**Pneumatic two-jaw gripper with serrated jaws**

**Who needs it and why**
- Small injection-moulding shops order robot tooling from our catalogue. They need a gripper that pulls sprues and light mouldings out of an open mould.
- Sprues hang untidily, are still warm and carry release-agent mist. Smooth jaws lose them.

**What it must do**
- Grip with 65 N in the middle of each jaw's gripping face at 6 bar.
- Hold a plastic sprue up to 10 mm thick against a 40 N pull, without sideways slip as the robot turns away.
- Carry a 1 kg moulding by an edge up to 2 mm thick, with a factor of 3 for robot motion.
- Open at least 20 mm at the tips.
- Catch a sprue hanging up to 10 mm to either side of the jaws' middle, square to the closing direction.
- Reach full grip within 0.1 s and reopen within 0.2 s.
- Stand open without air. Only one air line is available.

**Where it fits**
- A 20 mm split clamp that needs 25 mm of plain length, or an M17 x 1 tapped hole.
- A G1/8 air fitting, on the axis at the mounting end.
- At most 130 mm long and 45 x 30 mm across, jaws open or shut.
- At most 160 g.

**Duty and surroundings**
- Three-shift work, 3 million cycles between overhauls.
- Surroundings up to 50 °C, sprues up to 80 °C.
- Dried air, filtered to 40 microns, 7 bar at most.

**Business**
- 800 a year.
- Works cost under €90.
- We are a small precision machining shop. There is no money for moulds or dies, and one fitter assembles with hand tools and an arbor press.

**Design reasoning**

**What 65 N asks of a 20 mm shank**

The length limit is the tightest one. The stub, its lead and the clamp's plain length take 9 + 1.4 + 25 = 35.4 mm before any mechanism starts. I therefore look first at using the shank itself as the cylinder.

The load cases are:
- 65 N on each blade, anywhere in the stroke;
- 40 N along a sprue held in a V;
- 1 kg x 3 = 29 N sideways at the blades;
- one jaw meeting an off-centre sprue before the other;
- 7 bar on everything that air reaches.

**Choosing the layout**

| Question | Chosen | Alternative | Why it loses |
|---|---|---|---|
| Where the cylinder goes | inside the shank | behind the jaws, in a bigger body | 35.4 mm of mounting + 20.6 mm for piston and stroke + 74.7 mm of head and jaws = 130.7 mm, before any cylinder floor |
| Jaw motion | swinging, 15° | parallel slides | a carrier guided over 15 mm and moved out 10 mm makes the gripper 50 mm wide |
| Piston to jaw | wedge on rollers | wedge on sliding pads | at friction 0.15 only 0.301 / (0.301 + 0.143) = 68% of the flank force is left, so 56 N of grip at most |
| Gripping face | teeth at 45° | teeth straight across | they resist the pull but leave the sprue free to slip along the grooves |

Swinging jaws have a price: on thick work the blades form a V that tends to push it out.

**Bore, wedge and stroke**

The pivots stand 18.4 mm apart and 71 mm above the port face. The middle of the blade is 29.75 mm from its pivot, so each jaw needs 65 x 29.75 = 1,934 N mm, plus 60 to 77 N mm against the opening spring.

The wedge has a half angle of 17.5°. Its flank force acts on the jaw at a lever of 13.9 mm open and 15.5 mm shut. With the return spring and 5 N of seal drag, the piston needs about 103 N at the worse end, before friction in the pins. A 14 mm bore gives 92 N at 6 bar and fails. A 16 mm bore gives 121 N and leaves a 2 mm wall in the shank.

The stroke works out at 13.1 mm. A 12° wedge would push harder but needs about 20 mm, and the head's neck would stop the piston after 14.5 mm.

The grip before pin friction is 79 N open and 83 N shut. With greased pins I estimate 74 to 78 N. With a dragging seal and dry pins I estimate 66 to 69 N.

**Keeping the wedge hard and the stem straight**

At full stroke the flank is only 5.9 mm wide where the roller touches it. With 198 N at 7 bar the line pressure is √(198 x 115,000 / (π x 5.9 x 5)) ≈ 500 MPa. That calls for hardened bearing steel on both sides. Each 10 mm roller runs on a bought K 4x7x7 needle cage, rated 1,740 N.

If one jaw meets the sprue first, the stem is pushed sideways. I estimate 300 N on the guide bush at 6 bar, or 300 / (12 x 6) = 4.2 MPa once the round stem fills it, after 10.3 mm of stroke. A 10 mm sprue stops the piston within about 5 mm if it lies in the middle of the blades, or 7 mm at their tips, so the wedge's edges bear instead. The first jaw's roller then takes nearly all the push, an estimated 300 N at 7 bar, which is still far below the cage's rating and raises the line pressure to 610 MPa at most. An acetal ring guides the other end, so steel never rubs the aluminium bore.

**Jaws that bite**

Each blade is 25.4 mm wide, so a sprue 10 mm off the middle still lies on it. The teeth are 0.7 mm deep and their crests 0.1 mm wide, as crests of 0.2 mm would press only half as hard into a hard sprue over the same length. The two jaws are alike, and when they face each other their 45° teeth cross at right angles. One shape also means one set of programs and fixtures for 1,600 jaws, which the cost aim asks for.

At 7 bar a blade that meets the work first sees about 300 x 13.9 / 29.75 = 140 N. On a sprue 10 mm off the middle, 3.8 mm outside the hub, that is 532 N mm on 26.5 x 2.8² / 6 = 35 mm³, or 15 MPa if the whole blade shares it, before the grooves' notch effect. A tenth of the length would see 150 MPa, against a yield strength of about 500 MPa. Whether it lasts 3 million cycles isn't shown: the notch effect and the hard coat must be worked out first. Steel would add 7.5 cm³ x 5 g/cm³ = 38 g a jaw and break the mass limit.

**Opening without air**

A spring round the stem pushes the piston home with 11 to 17 N. A second one lies across between the jaws and opens them with 8 to 11.5 N. Its seats are 9 mm wide for a 7.6 mm spring, because it bows as the jaws close.

**Joining the head to the shank**

The piston goes in from the top, so the shank's lower end stays closed and needs no cap. The head's neck screws in by M18 x 0.5 and is centred by a 17 mm register. The neck's wall is 1.05 mm at the thread relief. The 29 N side load bends it over about 62 mm: 1,820 N mm / 205 mm³ = 9 MPa, on top of the tightening stress. A moulding whose centre lies 100 mm farther out makes it 23 MPa.

**Pieces and how they are made**

Without moulds or dies, at 800 a year, everything of our own comes from bar, rod or wire.

| Piece | Material | Process | What that asks of the shape |
|---|---|---|---|
| Shank | aluminium 6061-T6 | turned, anodised | all features round the axis, reached from two ends |
| Head | aluminium 6061-T6 | sawn, turned, milled, anodised | 31.75 x 25.4 mm flat bar keeps its own flats |
| Jaw (2) | aluminium 7075-T6 | milled, hard anodised | pockets with round ends, V grooves from one cutter |
| Piston | 100Cr6 | turned, milled, hardened, ground | two flat flanks, straight stem |
| Guide ring | acetal | turned | plain ring |
| Roller (2) | 100Cr6 | turned, hardened, ground | plain ring |
| Pivot pin (2) | stainless 420 | turned, broached, hardened, ground | thread relief, drilled socket |
| Springs (2) | spring steel | coiled | closed ends |

I buy the needle cages, 4 x 12 mm dowels as roller axles, the PA6 bush, the nitrile lip seal and the M5 retaining screws. The price aim favours catalogue bearings over making our own.

**Air**

One tube runs to a fitting in the G1/8 port. A 0.6 mm hole between port and bore, 15 times as wide as the filter's 40 microns, slows the piston to about 600 mm/s, so the jaws don't slam. There is no wiring.

**Assembly and service**

1. Fit seal and guide ring to the piston, grease it, and push it into the shank through a sleeve that covers the thread.
2. Drop in the return spring. Press the bush into the head and screw the head on with thread locker.
3. Fit rollers and cages in the jaws and bond the axles. The slot's walls also keep them in.
4. Turn the wedge square to the slot. Fit the right jaw and its pin, the opening spring, then the left jaw and its pin.
5. Set the retaining screws, whose dogs stand in the spring's end coils.

The pins come out from the front with a 2.5 mm key, so jaws can be changed without opening the cylinder.

**Check against the brief**

- **Grip, 65 N:** met with greased pins, an estimated 74 N at the worse end. With dry pins and a dragging seal only about 66 N is left, so the friction is to be tested.
- **Sprue pull, 40 N, and side slip:** to be tested, and missed so far on hard, smooth sprues. A 10 mm sprue stands in a 9° half V and needs an effective friction of (40/130 + 0.158) / 0.987 = 0.47, so the teeth must bite. Where they can't, the faces must be slanted to stand parallel on thick work, which needs only 40 / 130 = 0.31.
- **1 kg, factor 3:** to be tested in line with the pull, missed under side load. At an assumed friction of 0.3, a 2 mm edge in line with the pull holds 130 x (0.3 − 0.027) = 35 N, a factor of 3.6. A moulding whose centre lies to one side also twists between the blades and is held with less. With the centre 100 mm farther out, the 29 N side load twists it with 2,900 N mm, against at most 130 x 0.3 x 18 = 700 N mm of friction at the blades' corners. That is used up at 700 / 29 = 24 mm, nearer than the centre of almost any 1 kg moulding held by its edge. Question to the buyer: may two grippers set apart carry such mouldings?
- **Tip opening, 20 mm:** met, 22.6 mm.
- **Sprue 10 mm to the side:** met, the blade reaches 12.7 mm.
- **0.1 s and 0.2 s:** to be tested. Estimates are 0.07 s and 0.17 s.
- **One line, open without air:** met, the springs press the piston home with about 14 N at the end of its return, against 5 N of seal drag.
- **Mounting and port:** met, with 29.6 mm of plain shank for the clamp's 25 mm, M17 x 1 and G1/8.
- **Size, 130 x 45 x 30 mm:** met, 114.7 x 36.8 x 25.4 mm at the widest points of travel.
- **Mass, 160 g:** met by estimate, 140 g as the sum of the pieces.
- **3 million cycles:** to be tested. Blades and bush still lack their sums; of the rest, the springs have the least reserve, with estimated fatigue factors of 1.14 (opening) and 1.07 (return).
- **Temperature:** to be tested. Only metal touches the sprue.
- **7 bar:** met, 0.7 x 16 / (2 x 2) = 2.8 MPa in the shank's wall, which yields at about 240 MPa.
- **€90:** not costed. Like jaws, stock bar and bought bearings serve it.
- **No moulds or dies, one fitter:** met. The press is needed only for the bush.

Trade-offs I accept, save where a proof or a change is still owed:
- Hard, smooth, thick work is held with less than the rated pull. That remains a miss, not a trade-off. The narrow crests have still to be proved at 40 N on the hardest sprue plastic, warm and misted with release agent, both new and after 3 million cycles, as they may wear sooner than blunter ones.
- If the air fails, the work drops. As the jaws have to open without air, our catalogue and fitting instructions must demand a locked guard round the robot that keeps people out of reach of falling work until the jaws are empty. The release waits for that wording too.
- The shank's wall is 1 mm over the top 5.2 mm. That part holds no pressure and the neck backs it.
- Early in the stroke only the wedge's round sides lie in the bush, so an off-centre sprue loads it harder there. This stays open: the pressure must be worked out at 7 bar, and a harder bush fitted if PA6 can't bear it.
- The shank has no flats. It must be held in a split clamp when the stub is tightened, or the head joint may turn.
- A hard-tightened clamp may squeeze the bore. This is to be tested. If it uses up the guide ring's 0.08 mm of play, the clamp's torque must be limited.

The teeth in the model below aren't proved yet, and its release waits for that proof, the missing sums, the wording on the guard and the buyer's answer.

design.py (build123d, millimetres) builds the pieces and their assembly, and ends with product, the parts list, where each made piece names the folder of its shop programs. Its other words: bodies: what moves as one, the first standing still; joins: how the copies of a body hold; joints: a tree, each at 0 in the pose drawn; stops: copies that meet at the end of a range; couples: gears, screws, belts and cables; followers: pushed along until they touch; springs: their two ends; order: each copy with the way it comes from, and how far; show: about six seconds of the product at work; stands: false if it is held, hung or bolted down; mounted: what a wall, door or bench holds; part_of: the larger machine; carries: the load of its use; yearly: how many are made in a year; spec: the ratings, loads, sizes and flows of such a product; drives: what moves each axis; tools: tool points with their payload.

FILE: design.py
"""Single-acting pneumatic sprue gripper with a 20 mm shank and wide serrated jaws.

Air under the piston drives its wedge between two needle-borne rollers in the jaws' tails, and the blades close.
When the air is let out, one spring pushes the piston home and another opens the jaws.
"""
from math import acos, asin, atan2, cos, degrees, hypot, isclose, pi, radians, sin, tan

from build123d import *


# Shank, which is the cylinder: z = 0 is the port face
SHANK_D = 20  # fits the 20 mm split clamp of a robot's tool frame
SHANK_LENGTH = 40
SHANK_LEAD, SHANK_LEAD_ANGLE = 1.4, 30
STUB_D, STUB_PITCH, STUB_LENGTH, STUB_CHAMFER = 17, 1, 9, 0.8  # M17 x 1, ISO 261
STUB_RELIEF_D, STUB_RELIEF_WIDTH = 15.6, 1.6
PORT_D, PORT_PITCH, PORT_DEPTH = 9.728, 0.907, 7.4  # G1/8 to ISO 228, with the full thread that ISO 16030 asks
PORT_RELIEF_D, PORT_RELIEF_WIDTH, PORT_CHAMFER = 9.9, 1.5, 0.3  # the thread runs out into this, so that a longer stud seats too
THROTTLE_D = 0.6  # keeps the jaws from slamming
BORE_D, FLOOR_Z = 16, 10.5
SUMP_D, SUMP_DEPTH = 13, 0.3  # lets the air under the piston while it sits on the floor
MOUTH_DEPTH, MOUTH_CHAMFER = 5.2, 0.1  # thread and relief for the head's neck; the crests stand well outside the seal's lip
REGISTER_D, REGISTER_DEPTH, REGISTER_CHAMFER = 17, 7.6, 0.25  # H8, centres the neck on the bore
LEAD_IN_ANGLE = 20  # the seal's way from the register into the bore

# Head: z = 0 is its shoulder. Its neck screws into the shank and shuts the piston in
HEAD_WIDTH, HEAD_THICKNESS = 31.75, 25.4  # flat bar, 1 1/4 x 1 inch
HEAD_D, HEAD_HEIGHT, HEAD_FILLET = 38, 43.5, 9
TAPER_Z, DOME_Z, DOME_D, DOME_RADIUS, CROWN_D = 33, 37.3, 36, 25, 16
EDGE_RADIUS, EDGE_BREAK = 0.4, 0.2  # tumbled edges
SLOT_WIDTH = 12.7
SLOT_FLOOR_Z = 9
WINDOW_D, WINDOW_Z, WINDOW_FLOOR_X = 22, 12.3, 10  # the metal between both windows holds the bush and shuts in the rollers' axles
PIVOT_X, PIVOT_HEIGHT = 9.2, 31
PIVOT_D, PIVOT_CHAMFER = 4.98, 0.2
PIVOT_SEAT_DEPTH = 2  # the rear cheek carries the pin's full diameter
PIVOT_DRILL_D, REAMER_RUN_OUT = 4.8, 0.5  # the foot of that seat stays as drilled
NECK_D, NECK_PITCH, NECK_THREAD_END = 18, 0.5, 5.1  # M18 x 0.5, DIN 13-3, 6g in 6H
NECK_RELIEF_D, NECK_RELIEF_WIDTH = 17.3, 1.1
PILOT_D, NECK_LENGTH, NECK_CHAMFER = 16.97, 7.5, 0.3  # the plain end leads the thread in and stands in the shank's register
SPRING_ROOM_D, SPRING_ROOM_Z = 15.2, 2  # H11, clears an EN 15800 grade 2 return spring as it swells; the cone above centres its end coil

# Guide bush for the piston's stem, 12 x 14 x 6 to ISO 3547, pressed into an H7 seat up to a lip
BUSH_D, BUSH_BORE, BUSH_LENGTH, BUSH_CHAMFER = 14, 12.03, 6, 0.2
BUSH_Z, BUSH_LEAD, LIP_D = 2.2, 0.5, 12.5

# Jaw: the origin is the pivot, z runs along the blade and x toward the back
OPEN_ANGLE = 15
JAW_WIDTH = 12.4
FACE_X, TAIL_X = -9, 9.1
TAIL_Z, TIP_Z = -20, 43
TIP_RADIUS = 1.3
BACK_ANGLE, KNEE_Z, KNEE_RADIUS = 20, 1.3, 25
BLADE_WIDTH, BLADE_THICKNESS, BLADE_Z = 25.4, 3.5, 16.5
POCKET_WIDTH, POCKET_X, POCKET_Z = 8, -5, 18.4
TOOTH_PITCH, TOOTH_DEPTH, TOOTH_ANGLE = 1.5, 0.7, 45  # flanks at 90 degrees, which leaves crests 0.1 wide
FIRST_GROOVE_Z, GROOVES = 4.2, 24
SCREW_Z = 6.2
BEARING_D = 5.02  # runs on the pivot pin; the hard coat takes 0.025 of it
THROAT_Z = 3  # below this the face falls back to clear the wedge
ROLLER_X, ROLLER_Z = 0.7, -16
FORK_WIDTH, FORK_FLOOR_X, FORK_END_Z = 7.3, 6.2, -11
AXLE_HOLE_D, HOLE_CHAMFER = 4.03, 0.3  # the axle is bonded in, which leaves the thin eyes free of hoop stress
SEAT_D = 9  # leaves the spring room to bow as the jaws close

# Opening spring, as it lies between the open jaws
SPRING_D, SPRING_WIRE, SPRING_COILS = 7.6, 0.7, 8.5
SPRING_Z = 78.5
SPRING_FITTED, SPRING_FREE = 14.2, 23.5  # 8 N open, 11.5 N shut; 480 to 780 MPa with its bowing

# Return spring round the piston's stem: 11 N at home, 17 N at full stroke
RETURN_D, RETURN_WIRE, RETURN_COILS, RETURN_FREE = 14.3, 0.9, 6.5, 50.5

# Pivot pin: a headless shoulder screw
PIN_D, PIN_CHAMFER, PIN_RECESS = 4.96, 0.25, 0.1
PIN_THREAD_D, PIN_PITCH, PIN_THREAD_LENGTH = 3, 0.5, 4.25  # M3
PIN_SHOULDER_D, PIN_LEAD = 4.5, 0.85  # tapered lead-in
PIN_RELIEF_D, PIN_RELIEF_WIDTH, PIN_TIP_CHAMFER = 2.3, 1.1, 0.35
SOCKET_AF = 2.5  # for an ISO 2936 key
SOCKET_DEPTH, SOCKET_CORE_D, SOCKET_CORE_DEPTH = 2.5, 2.55, 3.2

# Roller: it is the outer raceway of a K 4 x 7 x 7 needle cage (ISO 3030), which runs on a DIN 6325 dowel
ROLLER_D, ROLLER_WIDTH, ROLLER_BORE, ROLLER_CHAMFER = 10, 7, 7.02, 0.3
CAGE_D, CAGE_BORE, CAGE_WIDTH = 7, 4.02, 6.8
AXLE_D, AXLE_LENGTH, AXLE_CHAMFER = 4, 12, 0.4

# Piston: z = 0 is its underside. Its lands stay clear of the bore; it runs on the guide ring and in the bush
PISTON_D, PISTON_HEIGHT, PISTON_CHAMFER = 15.6, 5, 0.3
GROOVE_D, GROOVE_Z, GROOVE_WIDTH = 10, 1, 3  # housing of a 16 x 10 pneumatic lip seal
RING_SEAT_D, STEM_D = 12.17, 11.97
WEDGE_ANGLE = 17.5  # each flat flank bears on its roller along a line, and both rollers keep the wedge square
NOSE_Z, NOSE_CHAMFER = 44.5, 0.5
VENT_Z, VENT_DEPTH = 15, 0.6  # flat that vents the room above the piston past the bush, square to the side load
HOLLOW_D, HOLLOW_DEPTH = 7, 26
DRILL_POINT = 118

# Guide ring: it lies on the piston, and the return spring stands on it
RING_D, RING_BORE, RING_HEIGHT, RING_CHAMFER = 15.92, 12.2, 2.5, 0.2

# Lip seal, with its lips as they stand before fitting
SEAL_HEIGHT, SEAL_HEEL, SEAL_HEEL_PLAY = 2.55, 1.1, 0.2
SEAL_LIP, SEAL_INNER_PRELOAD, SEAL_OUTER_PRELOAD = 0.7, 0.2, 0.15

# Spring retaining screw, ISO 4028 M5 x 12
SCREW_D, SCREW_PITCH, SCREW_LENGTH, SCREW_CHAMFER, SCREW_SOCKET_DEPTH = 5, 0.8, 12, 0.4, 3
DOG_D, DOG_LENGTH = 3.5, 2.5  # the dog stands in the end coil
SCREW_TOP_X = 6.2

# Ratings
AIR_BAR, MOST_BAR = 6, 7
GRIP_FORCE, SPRUE_PULL = 65, 40  # newtons in the middle of each blade, and the pull on a sprue of up to 10 mm that the teeth bite into
PAYLOAD_KG, PISTON_SPEED = 1, 600  # the speed is what the throttle lets through at 6 bar

# Sizes that follow from those above
PIVOT_Z = SHANK_LENGTH + PIVOT_HEIGHT
SHANK_END_D = SHANK_D - 2 * SHANK_LEAD * tan(radians(SHANK_LEAD_ANGLE))
PORT_FLOOR_Z = PORT_DEPTH + PORT_RELIEF_WIDTH
LEAD_IN_LENGTH = (REGISTER_D - BORE_D) / 2 / tan(radians(LEAD_IN_ANGLE))
BLADE_BACK_X = FACE_X + BLADE_THICKNESS
TIP_BACK_X = TAIL_X - (TIP_Z - KNEE_Z) * tan(radians(BACK_ANGLE))
HEEL_RADIUS = ROLLER_Z - TAIL_Z
GROOVE_STEP = TOOTH_PITCH / cos(radians(TOOTH_ANGLE))
PIVOT_SEAT_Y = SLOT_WIDTH / 2 + PIVOT_SEAT_DEPTH
PIN_LENGTH = HEAD_THICKNESS / 2 + PIVOT_SEAT_Y - PIN_RECESS
SHUT_ANGLE = degrees(atan2(-FACE_X, TIP_Z - TIP_RADIUS) - asin(PIVOT_X / hypot(FACE_X, TIP_Z - TIP_RADIUS)))  # the tips touch
SWING = OPEN_ANGLE - SHUT_ANGLE


def on_jaw(x, z, angle=OPEN_ANGLE):
    """Where a point of the right jaw lies in the gripper, with the jaw opened by angle."""
    a = radians(angle)
    return PIVOT_X + x * cos(a) + z * sin(a), PIVOT_Z - x * sin(a) + z * cos(a)


def apex_z(angle):
    """Height of the wedge's apex when it touches the rollers of jaws opened by angle."""
    x, z = on_jaw(ROLLER_X, ROLLER_Z, angle)
    return z + (x * cos(radians(WEDGE_ANGLE)) - ROLLER_D / 2) / sin(radians(WEDGE_ANGLE))


APEX_Z = apex_z(OPEN_ANGLE) - FLOOR_Z
WEDGE_Z = APEX_Z - STEM_D / 2 / tan(radians(WEDGE_ANGLE))
STROKE = apex_z(SHUT_ANGLE) - apex_z(OPEN_ANGLE)
RING_Z = FLOOR_Z + PISTON_HEIGHT
RETURN_Z = RING_Z + RING_HEIGHT
RETURN_FITTED = SHANK_LENGTH + BUSH_Z - RETURN_Z
THRUST, PEAK_THRUST = (round(bar / 10 * pi / 4 * BORE_D**2) for bar in (AIR_BAR, MOST_BAR))

# Places
RIGHT_JAW = Location((PIVOT_X, 0, PIVOT_Z), (0, OPEN_ANGLE, 0))
JAWS = [RIGHT_JAW, Rot(0, 0, 180) * RIGHT_JAW]
SPRING_END = Location((SPRING_FITTED / 2, 0, SPRING_Z), (0, -90, 0))
SEAT = Plane(RIGHT_JAW.inverse() * SPRING_END)
IN_FORK = Location((ROLLER_X, 0, ROLLER_Z), (90, 0, 0))
IN_BACK = Location((SCREW_TOP_X, 0, SCREW_Z), (0, 90, 0))


def corner(sketch, x, y):
    """The sketch's vertex at (x, y)."""
    return sketch.vertices().sort_by_distance((x, y, 0))[0]


def make_shank():
    mouth_z, register_z = SHANK_LENGTH - MOUTH_DEPTH, SHANK_LENGTH - REGISTER_DEPTH
    relief_z, sump_z = STUB_LENGTH - STUB_RELIEF_WIDTH, FLOOR_Z - SUMP_DEPTH
    with BuildPart() as shank:
        with BuildSketch(Plane.XZ) as section:
            Polygon(
                (PORT_D / 2, 0), (STUB_D / 2, 0), (STUB_D / 2, relief_z), (STUB_RELIEF_D / 2, relief_z), (STUB_RELIEF_D / 2, STUB_LENGTH),
                (SHANK_END_D / 2, STUB_LENGTH), (SHANK_D / 2, STUB_LENGTH + SHANK_LEAD), (SHANK_D / 2, SHANK_LENGTH),
                (NECK_D / 2, SHANK_LENGTH), (NECK_D / 2, mouth_z), (REGISTER_D / 2, mouth_z), (REGISTER_D / 2, register_z),
                (BORE_D / 2, register_z - LEAD_IN_LENGTH), (BORE_D / 2, FLOOR_Z), (SUMP_D / 2, FLOOR_Z), (SUMP_D / 2, sump_z),
                (THROTTLE_D / 2, sump_z), (THROTTLE_D / 2, PORT_FLOOR_Z), (PORT_RELIEF_D / 2, PORT_FLOOR_Z), (PORT_RELIEF_D / 2, PORT_DEPTH),
                (PORT_D / 2, PORT_DEPTH), align=None)
            chamfer(corner(section, STUB_D / 2, 0), STUB_CHAMFER)
            chamfer(corner(section, PORT_D / 2, 0), PORT_CHAMFER)
            chamfer(corner(section, NECK_D / 2, SHANK_LENGTH), MOUTH_CHAMFER)
            chamfer(corner(section, REGISTER_D / 2, mouth_z), REGISTER_CHAMFER)
        revolve(axis=Axis.Z)
    return shank.part


def on_rim(edge):
    """Whether an edge of the head lies where a window breaks out of it."""
    points = [edge @ t for t in (0, 0.5, 1)]
    return all(isclose(hypot(p.Y, p.Z - WINDOW_Z), WINDOW_D / 2, abs_tol=0.01) and abs(p.X) > WINDOW_FLOOR_X + EDGE_BREAK for p in points)


def make_head():
    lip_z, thread_lead = BUSH_Z + BUSH_LENGTH, (NECK_D - PILOT_D) / 2
    with BuildPart() as head:
        with BuildSketch(Plane.XZ) as section:
            with BuildLine():
                Polyline(
                    (CROWN_D / 2, HEAD_HEIGHT), (0, HEAD_HEIGHT), (0, WINDOW_Z), (LIP_D / 2, WINDOW_Z), (LIP_D / 2, lip_z), (BUSH_D / 2, lip_z),
                    (BUSH_D / 2, BUSH_Z + BUSH_LEAD), (SPRING_ROOM_D / 2, SPRING_ROOM_Z), (SPRING_ROOM_D / 2, -NECK_LENGTH), (PILOT_D / 2, -NECK_LENGTH),
                    (PILOT_D / 2, -NECK_THREAD_END), (NECK_D / 2, thread_lead - NECK_THREAD_END), (NECK_D / 2, -NECK_RELIEF_WIDTH),
                    (NECK_RELIEF_D / 2, -NECK_RELIEF_WIDTH), (NECK_RELIEF_D / 2, 0), (HEAD_D / 2, 0), (HEAD_D / 2, TAPER_Z), (DOME_D / 2, DOME_Z))
                RadiusArc((DOME_D / 2, DOME_Z), (CROWN_D / 2, HEAD_HEIGHT), -DOME_RADIUS)
            make_face()
            fillet(corner(section, HEAD_D / 2, 0), HEAD_FILLET)
            chamfer([corner(section, d / 2, -NECK_LENGTH) for d in (PILOT_D, SPRING_ROOM_D)], NECK_CHAMFER)
        revolve(axis=Axis.Z)
        # the bar's four flats
        with BuildSketch():
            Rectangle(HEAD_WIDTH, HEAD_THICKNESS)
        extrude(amount=2 * HEAD_HEIGHT, both=True, mode=Mode.INTERSECT)
        fillet(head.faces().filter_by(Plane.XZ).edges(), EDGE_RADIUS)
        # a window round each jaw's tail
        with BuildSketch(*[Plane((side * WINDOW_FLOOR_X, 0, WINDOW_Z), z_dir=(side, 0, 0)) for side in (1, -1)]):
            Circle(WINDOW_D / 2)
        extrude(amount=HEAD_D, mode=Mode.SUBTRACT)
        # slot for the jaws
        with BuildSketch(Plane.XY.offset(SLOT_FLOOR_Z)):
            Rectangle(HEAD_D, SLOT_WIDTH)
        extrude(amount=HEAD_HEIGHT, mode=Mode.SUBTRACT)
        # broken edges round both windows
        chamfer(head.edges().filter_by(on_rim), EDGE_BREAK)
        # pivots: reamed through the front cheek and into the rear one, which is tapped behind that seat
        with Locations(Plane.XZ.offset(HEAD_THICKNESS / 2)), Locations((PIVOT_X, PIVOT_HEIGHT), (-PIVOT_X, PIVOT_HEIGHT)):
            CounterSinkHole(PIVOT_D / 2, PIVOT_D / 2 + PIVOT_CHAMFER, HEAD_THICKNESS / 2 + PIVOT_SEAT_Y - REAMER_RUN_OUT, 90)
            Hole(PIVOT_DRILL_D / 2, HEAD_THICKNESS / 2 + PIVOT_SEAT_Y)
            Hole(PIN_THREAD_D / 2)
    return head.part


def jaw_outline():
    """The jaw seen along its pivot."""
    heel_turn = atan2(THROAT_Z - ROLLER_Z, FACE_X - ROLLER_X) + acos(HEEL_RADIUS / hypot(THROAT_Z - ROLLER_Z, FACE_X - ROLLER_X))
    heel = (ROLLER_X + HEEL_RADIUS * cos(heel_turn), ROLLER_Z + HEEL_RADIUS * sin(heel_turn))
    with BuildSketch() as outline:
        with BuildLine():
            Polyline((ROLLER_X, TAIL_Z), (TAIL_X, TAIL_Z), (TAIL_X, KNEE_Z), (TIP_BACK_X, TIP_Z), (FACE_X, TIP_Z), (FACE_X, THROAT_Z), heel)
            RadiusArc(heel, (ROLLER_X, TAIL_Z), -HEEL_RADIUS)
        make_face()
        fillet(corner(outline, TAIL_X, KNEE_Z), KNEE_RADIUS)
        fillet([corner(outline, TIP_BACK_X, TIP_Z), corner(outline, FACE_X, TIP_Z)], TIP_RADIUS)
    return outline.sketch


def make_jaw():
    outline = jaw_outline()
    with BuildPart() as jaw:
        with BuildSketch(Plane.XZ):
            add(outline)
        extrude(amount=BLADE_WIDTH / 2, both=True)
        # both sides are let down to the hub's width, which leaves the blade standing
        with BuildSketch(Plane.XZ.offset(JAW_WIDTH / 2), Plane.XZ.offset(-BLADE_WIDTH / 2)):
            Rectangle(4 * TAIL_X, 4 * TIP_Z)
            with Locations((BLADE_BACK_X, BLADE_Z)):
                Rectangle(2 * BLADE_THICKNESS, TIP_Z, align=(Align.MAX, Align.MIN), mode=Mode.SUBTRACT)
        extrude(amount=(BLADE_WIDTH - JAW_WIDTH) / 2, mode=Mode.SUBTRACT)
        # rounded edges along the back, from the ribs to the tail
        hub_sides = jaw.faces().filter_by(Plane.XZ).filter_by_position(Axis.Y, -JAW_WIDTH / 2 - 1, JAW_WIDTH / 2 + 1)
        fillet(hub_sides.edges().filter_by_position(Axis.X, TAIL_X - 1, TAIL_X + 1), EDGE_BREAK)
        # pocket between the two ribs
        with BuildSketch(Plane.YZ.offset(POCKET_X)):
            SlotCenterPoint((0, TIP_Z), (0, POCKET_Z), POCKET_WIDTH)
        extrude(amount=TAIL_X - POCKET_X, mode=Mode.SUBTRACT)
        # slanted teeth: those of two like jaws cross each other
        along = (0, cos(radians(TOOTH_ANGLE)), sin(radians(TOOTH_ANGLE)))
        grooves = [Plane((FACE_X, 0, FIRST_GROOVE_Z + k * GROOVE_STEP), x_dir=(1, 0, 0), z_dir=along) for k in range(GROOVES)]
        with BuildSketch(*grooves):
            RegularPolygon(TOOTH_DEPTH, 4)
        extrude(amount=BLADE_WIDTH, both=True, mode=Mode.SUBTRACT)
        # fork for the roller
        with BuildSketch(Plane.YZ.offset(FORK_FLOOR_X)):
            SlotCenterPoint((0, TAIL_Z), (0, FORK_END_Z), FORK_WIDTH)
        extrude(amount=FACE_X - FORK_FLOOR_X, mode=Mode.SUBTRACT)
        # spring seat, square to the spring when the jaw is open
        with BuildSketch(SEAT):
            Circle(SEAT_D / 2)
        extrude(amount=SPRING_FITTED / 2, mode=Mode.SUBTRACT)
        # M5 for the spring retaining screw
        with Locations(Plane.YZ), Locations((0, SCREW_Z)):
            Hole(SCREW_D / 2)
        # pivot and axle holes
        for d, x, z in ((BEARING_D, 0, 0), (AXLE_HOLE_D, ROLLER_X, ROLLER_Z)):
            with Locations(*[Plane((x, side * JAW_WIDTH / 2, z), z_dir=(0, side, 0)) for side in (1, -1)]):
                CounterSinkHole(d / 2, d / 2 + HOLE_CHAMFER, JAW_WIDTH, 90)
    return jaw.part


def make_piston():
    seat_z = PISTON_HEIGHT + RING_HEIGHT
    with BuildPart() as piston:
        with BuildSketch(Plane.XZ) as section:
            Polygon(
                (HOLLOW_D / 2, 0), (PISTON_D / 2, 0), (PISTON_D / 2, PISTON_HEIGHT), (RING_SEAT_D / 2, PISTON_HEIGHT), (RING_SEAT_D / 2, seat_z),
                (STEM_D / 2, seat_z), (STEM_D / 2, NOSE_Z), (0, NOSE_Z),
                (0, HOLLOW_DEPTH + HOLLOW_D / 2 / tan(radians(DRILL_POINT / 2))), (HOLLOW_D / 2, HOLLOW_DEPTH), align=None)
            chamfer([corner(section, PISTON_D / 2, z) for z in (0, PISTON_HEIGHT)], PISTON_CHAMFER)
            chamfer(corner(section, STEM_D / 2, NOSE_Z), NOSE_CHAMFER)
            with Locations((GROOVE_D / 2, GROOVE_Z)):
                Rectangle(PISTON_D, GROOVE_WIDTH, align=Align.MIN, mode=Mode.SUBTRACT)
        revolve(axis=Axis.Z)
        # the wedge's two flanks
        with BuildSketch(Plane.XZ):
            with Locations((0, APEX_Z)):
                Rectangle(STEM_D, NOSE_Z, rotation=WEDGE_ANGLE, align=(Align.MIN, Align.MAX))
                Rectangle(STEM_D, NOSE_Z, rotation=-WEDGE_ANGLE, align=Align.MAX)
        extrude(amount=STEM_D, both=True, mode=Mode.SUBTRACT)
        # vent flat
        with BuildSketch(Plane.XY.offset(VENT_Z)):
            with Locations((0, STEM_D / 2)):
                Rectangle(STEM_D, 2 * VENT_DEPTH)
        extrude(amount=NOSE_Z, mode=Mode.SUBTRACT)
    return piston.part


def sleeve(outer_d, bore, length, edge):
    """A ring with chamfered edges, standing on z = 0."""
    with BuildPart() as ring:
        with BuildSketch():
            Circle(outer_d / 2)
            Circle(bore / 2, mode=Mode.SUBTRACT)
        extrude(amount=length)
        chamfer(ring.edges().filter_by(GeomType.CIRCLE), edge)
    return ring.part


def make_guide_ring():
    return sleeve(RING_D, RING_BORE, RING_HEIGHT, RING_CHAMFER)


def make_guide_bush():
    return sleeve(BUSH_D, BUSH_BORE, BUSH_LENGTH, BUSH_CHAMFER)


def make_needle_cage():
    """The room that the needles sweep."""
    with BuildPart() as cage:
        Cylinder(CAGE_D / 2, CAGE_WIDTH)
        Hole(CAGE_BORE / 2)
    return cage.part


def make_roller():
    with BuildPart() as roller:
        Cylinder(ROLLER_D / 2, ROLLER_WIDTH)
        Hole(ROLLER_BORE / 2)
        chamfer(roller.edges().filter_by(GeomType.CIRCLE), ROLLER_CHAMFER)
    return roller.part


def make_pivot_pin():
    """z = 0 is the shoulder, which seats in the rear cheek."""
    with BuildPart() as pin:
        with BuildSketch(Plane.XZ) as section:
            Polygon(
                (0, -PIN_THREAD_LENGTH), (PIN_THREAD_D / 2, -PIN_THREAD_LENGTH), (PIN_THREAD_D / 2, -PIN_RELIEF_WIDTH),
                (PIN_RELIEF_D / 2, -PIN_RELIEF_WIDTH), (PIN_RELIEF_D / 2, 0), (PIN_SHOULDER_D / 2, 0), (PIN_D / 2, PIN_LEAD),
                (PIN_D / 2, PIN_LENGTH), (SOCKET_CORE_D / 2, PIN_LENGTH), (SOCKET_CORE_D / 2, PIN_LENGTH - SOCKET_CORE_DEPTH),
                (0, PIN_LENGTH - SOCKET_CORE_DEPTH - SOCKET_CORE_D / 2 / tan(radians(DRILL_POINT / 2))), align=None)
            chamfer(corner(section, PIN_THREAD_D / 2, -PIN_THREAD_LENGTH), PIN_TIP_CHAMFER)
            chamfer(corner(section, PIN_D / 2, PIN_LENGTH), PIN_CHAMFER)
        revolve(axis=Axis.Z)
        with BuildSketch(Plane.XY.offset(PIN_LENGTH)):
            RegularPolygon(SOCKET_AF / 2, 6, major_radius=False)
        extrude(amount=-SOCKET_DEPTH, mode=Mode.SUBTRACT)
    return pin.part


def coil_spring(outer_d, wire, length):
    with BuildPart() as spring:
        with BuildSketch():
            Circle(outer_d / 2)
            Circle(outer_d / 2 - wire, mode=Mode.SUBTRACT)
        extrude(amount=length)
    return spring.part


def make_opening_spring():
    return coil_spring(SPRING_D, SPRING_WIRE, SPRING_FITTED)


def make_return_spring():
    return coil_spring(RETURN_D, RETURN_WIRE, RETURN_FITTED)


def make_roller_axle():
    with BuildPart() as axle:
        Cylinder(AXLE_D / 2, AXLE_LENGTH)
        chamfer(axle.edges().filter_by(GeomType.CIRCLE), AXLE_CHAMFER)
    return axle.part


def make_piston_seal():
    """z = 0 is the heel; the lips point down, toward the air."""
    inner, outer = GROOVE_D / 2 - SEAL_INNER_PRELOAD, BORE_D / 2 + SEAL_OUTER_PRELOAD
    middle = (inner + outer) / 2
    with BuildPart() as seal:
        with BuildSketch(Plane.XZ):
            Polygon(
                (GROOVE_D / 2, 0), (inner, -SEAL_HEIGHT), (inner + SEAL_LIP, -SEAL_HEIGHT), (middle - SEAL_LIP / 2, -SEAL_HEEL),
                (middle + SEAL_LIP / 2, -SEAL_HEEL), (outer - SEAL_LIP, -SEAL_HEIGHT), (outer, -SEAL_HEIGHT),
                (BORE_D / 2 - SEAL_HEEL_PLAY, 0), align=None)
        revolve(axis=Axis.Z)
    return seal.part


def make_retaining_screw():
    """z = 0 is the socket end."""
    dog_z = DOG_LENGTH - SCREW_LENGTH
    with BuildPart() as screw:
        with BuildSketch(Plane.XZ) as section:
            Polygon(
                (0, 0), (0, -SCREW_LENGTH), (DOG_D / 2, -SCREW_LENGTH), (DOG_D / 2, dog_z),
                (SCREW_D / 2, dog_z + (SCREW_D - DOG_D) / 2), (SCREW_D / 2, 0), align=None)
            chamfer(corner(section, SCREW_D / 2, 0), SCREW_CHAMFER)
        revolve(axis=Axis.Z)
        with BuildSketch():
            RegularPolygon(SOCKET_AF / 2, 6, major_radius=False)
        extrude(amount=-SCREW_SOCKET_DEPTH, mode=Mode.SUBTRACT)
    return screw.part


if __name__ == "__main__":
    jaw, screw, pin = make_jaw(), make_retaining_screw(), make_pivot_pin()
    roller, cage, axle = make_roller(), make_needle_cage(), make_roller_axle()
    assembly = Compound(children=[
        Location() * make_shank(),  # Shank-1
        Location((0, 0, SHANK_LENGTH)) * make_head(),  # Head-1
        Location((0, 0, FLOOR_Z)) * make_piston(),  # Piston-1
        Location((0, 0, FLOOR_Z + GROOVE_Z + GROOVE_WIDTH)) * make_piston_seal(),  # Piston seal-1
        Location((0, 0, RING_Z)) * make_guide_ring(),  # Guide ring-1
        Location((0, 0, SHANK_LENGTH + BUSH_Z)) * make_guide_bush(),  # Guide bush-1
        *[place * jaw for place in JAWS],  # Jaw
        *[place * IN_FORK * roller for place in JAWS],  # Roller
        *[place * IN_FORK * cage for place in JAWS],  # Needle cage
        *[place * IN_FORK * axle for place in JAWS],  # Roller axle
        *[place * IN_BACK * screw for place in JAWS],  # Retaining screw
        *[Location((side * PIVOT_X, PIVOT_SEAT_Y, PIVOT_Z), (90, 0, 0)) * pin for side in (1, -1)],  # Pivot pin
        SPRING_END * make_opening_spring(),  # Opening spring-1
        Location((0, 0, RETURN_Z)) * make_return_spring(),  # Return spring-1
    ])


def thread(male, d, pitch, start, end):
    return {"male": male, "d": d, "pitch": pitch, "from": list(start), "to": list(end)}


GREEN = "#00b000 anodised"
ROLLER_AT = on_jaw(ROLLER_X, ROLLER_Z)
GRIP_Z = (BLADE_Z + TIP_Z) / 2
GRIP_AT = on_jaw(FACE_X, GRIP_Z)
SIDES = [("right", 1, 1), ("left", 2, -1)]
COS_OPEN, SIN_OPEN = cos(radians(OPEN_ANGLE)), sin(radians(OPEN_ANGLE))

product = {
    "name": "Pneumatic sprue gripper with wide serrated jaws",
    "yearly": 800,
    "part_of": "robot's end-of-arm tool",
    "pieces": {
        "Shank": {"folder": "shank", "material": "aluminium 6061-T6", "finish": GREEN,
                  "threads": [thread(False, NECK_D, NECK_PITCH, (0, 0, SHANK_LENGTH), (0, 0, SHANK_LENGTH - MOUTH_DEPTH)),
                              thread(False, PORT_D, PORT_PITCH, (0, 0, 0), (0, 0, PORT_DEPTH)),
                              thread(True, STUB_D, STUB_PITCH, (0, 0, 0), (0, 0, STUB_LENGTH - STUB_RELIEF_WIDTH))]},
        "Head": {"folder": "head", "material": "aluminium 6061-T6", "finish": GREEN,
                 "threads": [thread(True, NECK_D, NECK_PITCH, (0, 0, -NECK_RELIEF_WIDTH), (0, 0, -NECK_THREAD_END)),
                             *[thread(False, PIN_THREAD_D, PIN_PITCH, (x, PIVOT_SEAT_Y, PIVOT_HEIGHT), (x, HEAD_THICKNESS / 2, PIVOT_HEIGHT))
                               for x in (PIVOT_X, -PIVOT_X)]]},
        "Jaw": {"folder": "jaw", "material": "aluminium 7075-T6", "finish": "#d2cec6 anodised"},
        "Piston": {"folder": "piston", "material": "bearing steel 100Cr6", "finish": "blackened steel"},
        "Guide ring": {"folder": "guide_ring", "material": "acetal (POM)", "finish": "white plastic"},
        "Roller": {"folder": "roller", "material": "bearing steel 100Cr6", "finish": "blackened steel"},
        "Pivot pin": {"folder": "pivot_pin", "material": "stainless steel 420", "finish": "stainless steel",
                      "threads": [thread(True, PIN_THREAD_D, PIN_PITCH, (0, 0, -PIN_RELIEF_WIDTH), (0, 0, -PIN_THREAD_LENGTH))]},
        "Opening spring": {"folder": "opening_spring", "material": "spring steel", "finish": "blackened steel"},
        "Return spring": {"folder": "return_spring", "material": "spring steel", "finish": "blackened steel"},
        "Roller axle": {"bought": "DIN 6325 4m6 x 12 dowel pin, hardened to 60 HRC and ground", "material": "bearing steel 100Cr6", "finish": "steel"},
        "Needle cage": {"bought": "needle roller bearing, cage assembly K 4x7x7 TN, C 1740 N, C0 1270 N", "material": "bearing steel 100Cr6", "finish": "steel",
                        "grams": 0.5},
        "Guide bush": {"bought": "self-lubricating polymer plain bearing bush 12 x 14 x 6", "material": "PA6", "finish": "dark grey plastic"},
        "Piston seal": {"bought": "low-friction pneumatic piston lip seal (U-cup) 16 x 10 x 2.55, NBR 70, drag under 5 N when vented",
                        "material": "rubber NBR", "finish": "black rubber"},
        "Retaining screw": {"bought": "ISO4028 M5x12 dog point set screw", "material": "alloy steel 42CrMo4", "finish": "blackened steel",
                            "threads": [thread(True, SCREW_D, SCREW_PITCH, (0, 0, 0), (0, 0, DOG_LENGTH - SCREW_LENGTH))]},
    },
    "bodies": {
        "body": ["Shank-1", "Head-1", "Guide bush-1", "Pivot pin-1", "Pivot pin-2"],
        "piston": ["Piston-1", "Piston seal-1", "Guide ring-1"],
        **{f"{name} jaw": [f"Jaw-{n}", f"Roller axle-{n}", f"Retaining screw-{n}"] for name, n, s in SIDES},
        **{f"{name} roller": [f"Roller-{n}", f"Needle cage-{n}"] for name, n, s in SIDES},
    },
    "joins": [
        ["Guide bush-1", "Head-1", "press"],
        *[[f"Roller axle-{n}", f"Jaw-{n}", "glue"] for n in (1, 2)],  # retaining compound; the slot's walls shut the axle in over the whole swing too
        ["Head-1", "Shank-1", "glue"],  # screwed to 8 N m with removable thread locker
        *[[f"Pivot pin-{n}", "Head-1", "glue"] for n in (1, 2)],  # screwed to 0.5 N m with removable thread locker
        *[[f"Retaining screw-{n}", f"Jaw-{n}", "glue"] for n in (1, 2)],  # screwed to depth with removable thread locker
    ],
    "joints": [
        {"name": "piston", "type": "slide", "on": "body", "moves": "piston", "at": [0, 0, FLOOR_Z + PISTON_HEIGHT / 2], "axis": [0, 0, 1], "range": [0, STROKE]},
        *[{"name": f"{name} jaw", "type": "hinge", "on": "body", "moves": f"{name} jaw", "at": [s * PIVOT_X, 0, PIVOT_Z], "axis": [0, -s, 0], "range": [0, SWING]}
          for name, n, s in SIDES],
        *[{"name": f"{name} roller", "type": "hinge", "on": f"{name} jaw", "moves": f"{name} roller", "at": [s * ROLLER_AT[0], 0, ROLLER_AT[1]], "axis": [0, s, 0]}
          for name, n, s in SIDES],
    ],
    "followers": [{"joint": f"{name} jaw", "between": [f"Roller-{n}", "Piston-1"], "toward": -1} for name, n, s in SIDES],
    "couples": [{"follows": f"{name} roller", "drive": "piston", "between": [f"Roller-{n}", "Piston-1"], "friction": True} for name, n, s in SIDES],
    "stops": [
        {"joint": "piston", "at": 0, "between": ["Piston-1", "Shank-1"]},
        {"joint": "piston", "at": STROKE, "between": ["Piston-1", "Roller-1"]},  # the stroke ends when the jaws' tips meet and block the rollers
    ],
    "springs": [
        {"copy": "Opening spring-1", "from": ["right jaw", [SPRING_FITTED / 2, 0, SPRING_Z]], "to": ["left jaw", [-SPRING_FITTED / 2, 0, SPRING_Z]]},
        {"copy": "Return spring-1", "from": ["piston", [0, 0, RETURN_Z]], "to": ["body", [0, 0, RETURN_Z + RETURN_FITTED]]},
    ],
    # Supply: dried air, filtered to 40 microns, at 6 bar from a 3/2 valve on the robot, through the G1/8 port. The gripper has no electrics.
    "drives": [{"joint": "piston", "by": ["Shank-1", "Piston-1"], "rated": THRUST, "peak": PEAK_THRUST, "speed": PISTON_SPEED, "brake": False}],
    "tools": [{"on": "Jaw-1", "at": [GRIP_AT[0], 0, GRIP_AT[1]], "payload_kg": PAYLOAD_KG}],  # the work is held between both blades
    "carries": [{"on": ["Jaw-1", "Jaw-2"], "newtons": SPRUE_PULL, "way": [0, 0, 1]}],
    "order": [
        {"put": ["Shank-1"]},
        {"group": "sealed piston", "steps": [
            {"put": ["Piston-1"]},
            {"put": ["Piston seal-1"], "from": [0, 0, -1], "travel": 10},
            {"put": ["Guide ring-1"], "from": [0, 0, 1], "travel": 45}]},
        {"put": ["@sealed piston"], "from": [0, 0, 1], "travel": 40},  # greased, through a fitting sleeve that covers the thread
        {"put": ["Return spring-1"], "from": [0, 0, 1], "travel": 45},
        {"group": "bushed head", "steps": [{"put": ["Head-1"]}, {"put": ["Guide bush-1"], "from": [0, 0, -1], "travel": 20}]},
        {"put": ["@bushed head"], "from": [0, 0, 1], "travel": 30},  # it is screwed down to its shoulder, as the pins are later
        *[{"group": f"{name} roller with needles", "steps": [  # packed with grease
            {"put": [f"Roller-{n}"]},
            {"put": [f"Needle cage-{n}"], "from": [0, -s, 0], "travel": 10}]} for name, n, s in SIDES],
        *[{"group": f"{name} jaw with roller", "steps": [
            {"put": [f"Jaw-{n}"]},
            {"put": [f"@{name} roller with needles"], "from": [-s * COS_OPEN, 0, SIN_OPEN], "travel": 20},
            {"put": [f"Roller axle-{n}"], "from": [0, -s, 0], "travel": 20}]} for name, n, s in SIDES],
        {"put": ["@right jaw with roller"], "from": [1, 0, 0], "travel": 30},  # the wedge is first turned square to the slot, and greased like the pins
        {"put": ["Pivot pin-1"], "from": [0, -1, 0], "travel": 30},
        {"put": ["Opening spring-1"], "from": [-1, 0, 0], "travel": 30},
        {"put": ["@left jaw with roller"], "from": [-1, 0, 0], "travel": 30},
        {"put": ["Pivot pin-2"], "from": [0, -1, 0], "travel": 30},
        *[{"put": [f"Retaining screw-{n}"], "from": [s * COS_OPEN, 0, -SIN_OPEN], "travel": 20} for name, n, s in SIDES],
    ],
    "show": [
        {"move": {"piston": STROKE}, "seconds": 1.2}, {"move": {"piston": STROKE}, "seconds": 0.8}, {"move": {"piston": 0}, "seconds": 1.2},
        {"move": {"piston": STROKE}, "seconds": 0.8}, {"move": {"piston": STROKE}, "seconds": 1}, {"move": {"piston": 0}, "seconds": 1},
    ],
    "stands": False,
    "mounted": ["Shank-1"],  # in the tool frame's split clamp, or by its threaded end
    "spec": {
        "grams": 140,
        "size": [36, BLADE_WIDTH, 115],
        "mates": [["Shank-1", "G1/8"], ["Shank-1", "M17x1"]],
        "work": [{"drive": "piston", "by": "fluid", "out": f"{name} jaw", "travel": OPEN_ANGLE, "newtons": 2 * GRIP_FORCE * GRIP_Z, "rated": THRUST}
                 for name, n, s in SIDES],
        "loads": [{"in": "Shank-1", "bar": MOST_BAR},
                  *[{"on": f"Jaw-{n}", "newtons": GRIP_FORCE, "way": [s * COS_OPEN, 0, -SIN_OPEN], "at": [s * GRIP_AT[0], 0, GRIP_AT[1]]} for name, n, s in SIDES]],
        "flows": [{"of": "air", "bar": AIR_BAR, "in": [0, 0, 1], "out": [0, 0, FLOOR_Z + HOLLOW_DEPTH / 2], "bore": THROTTLE_D}],
    },
}
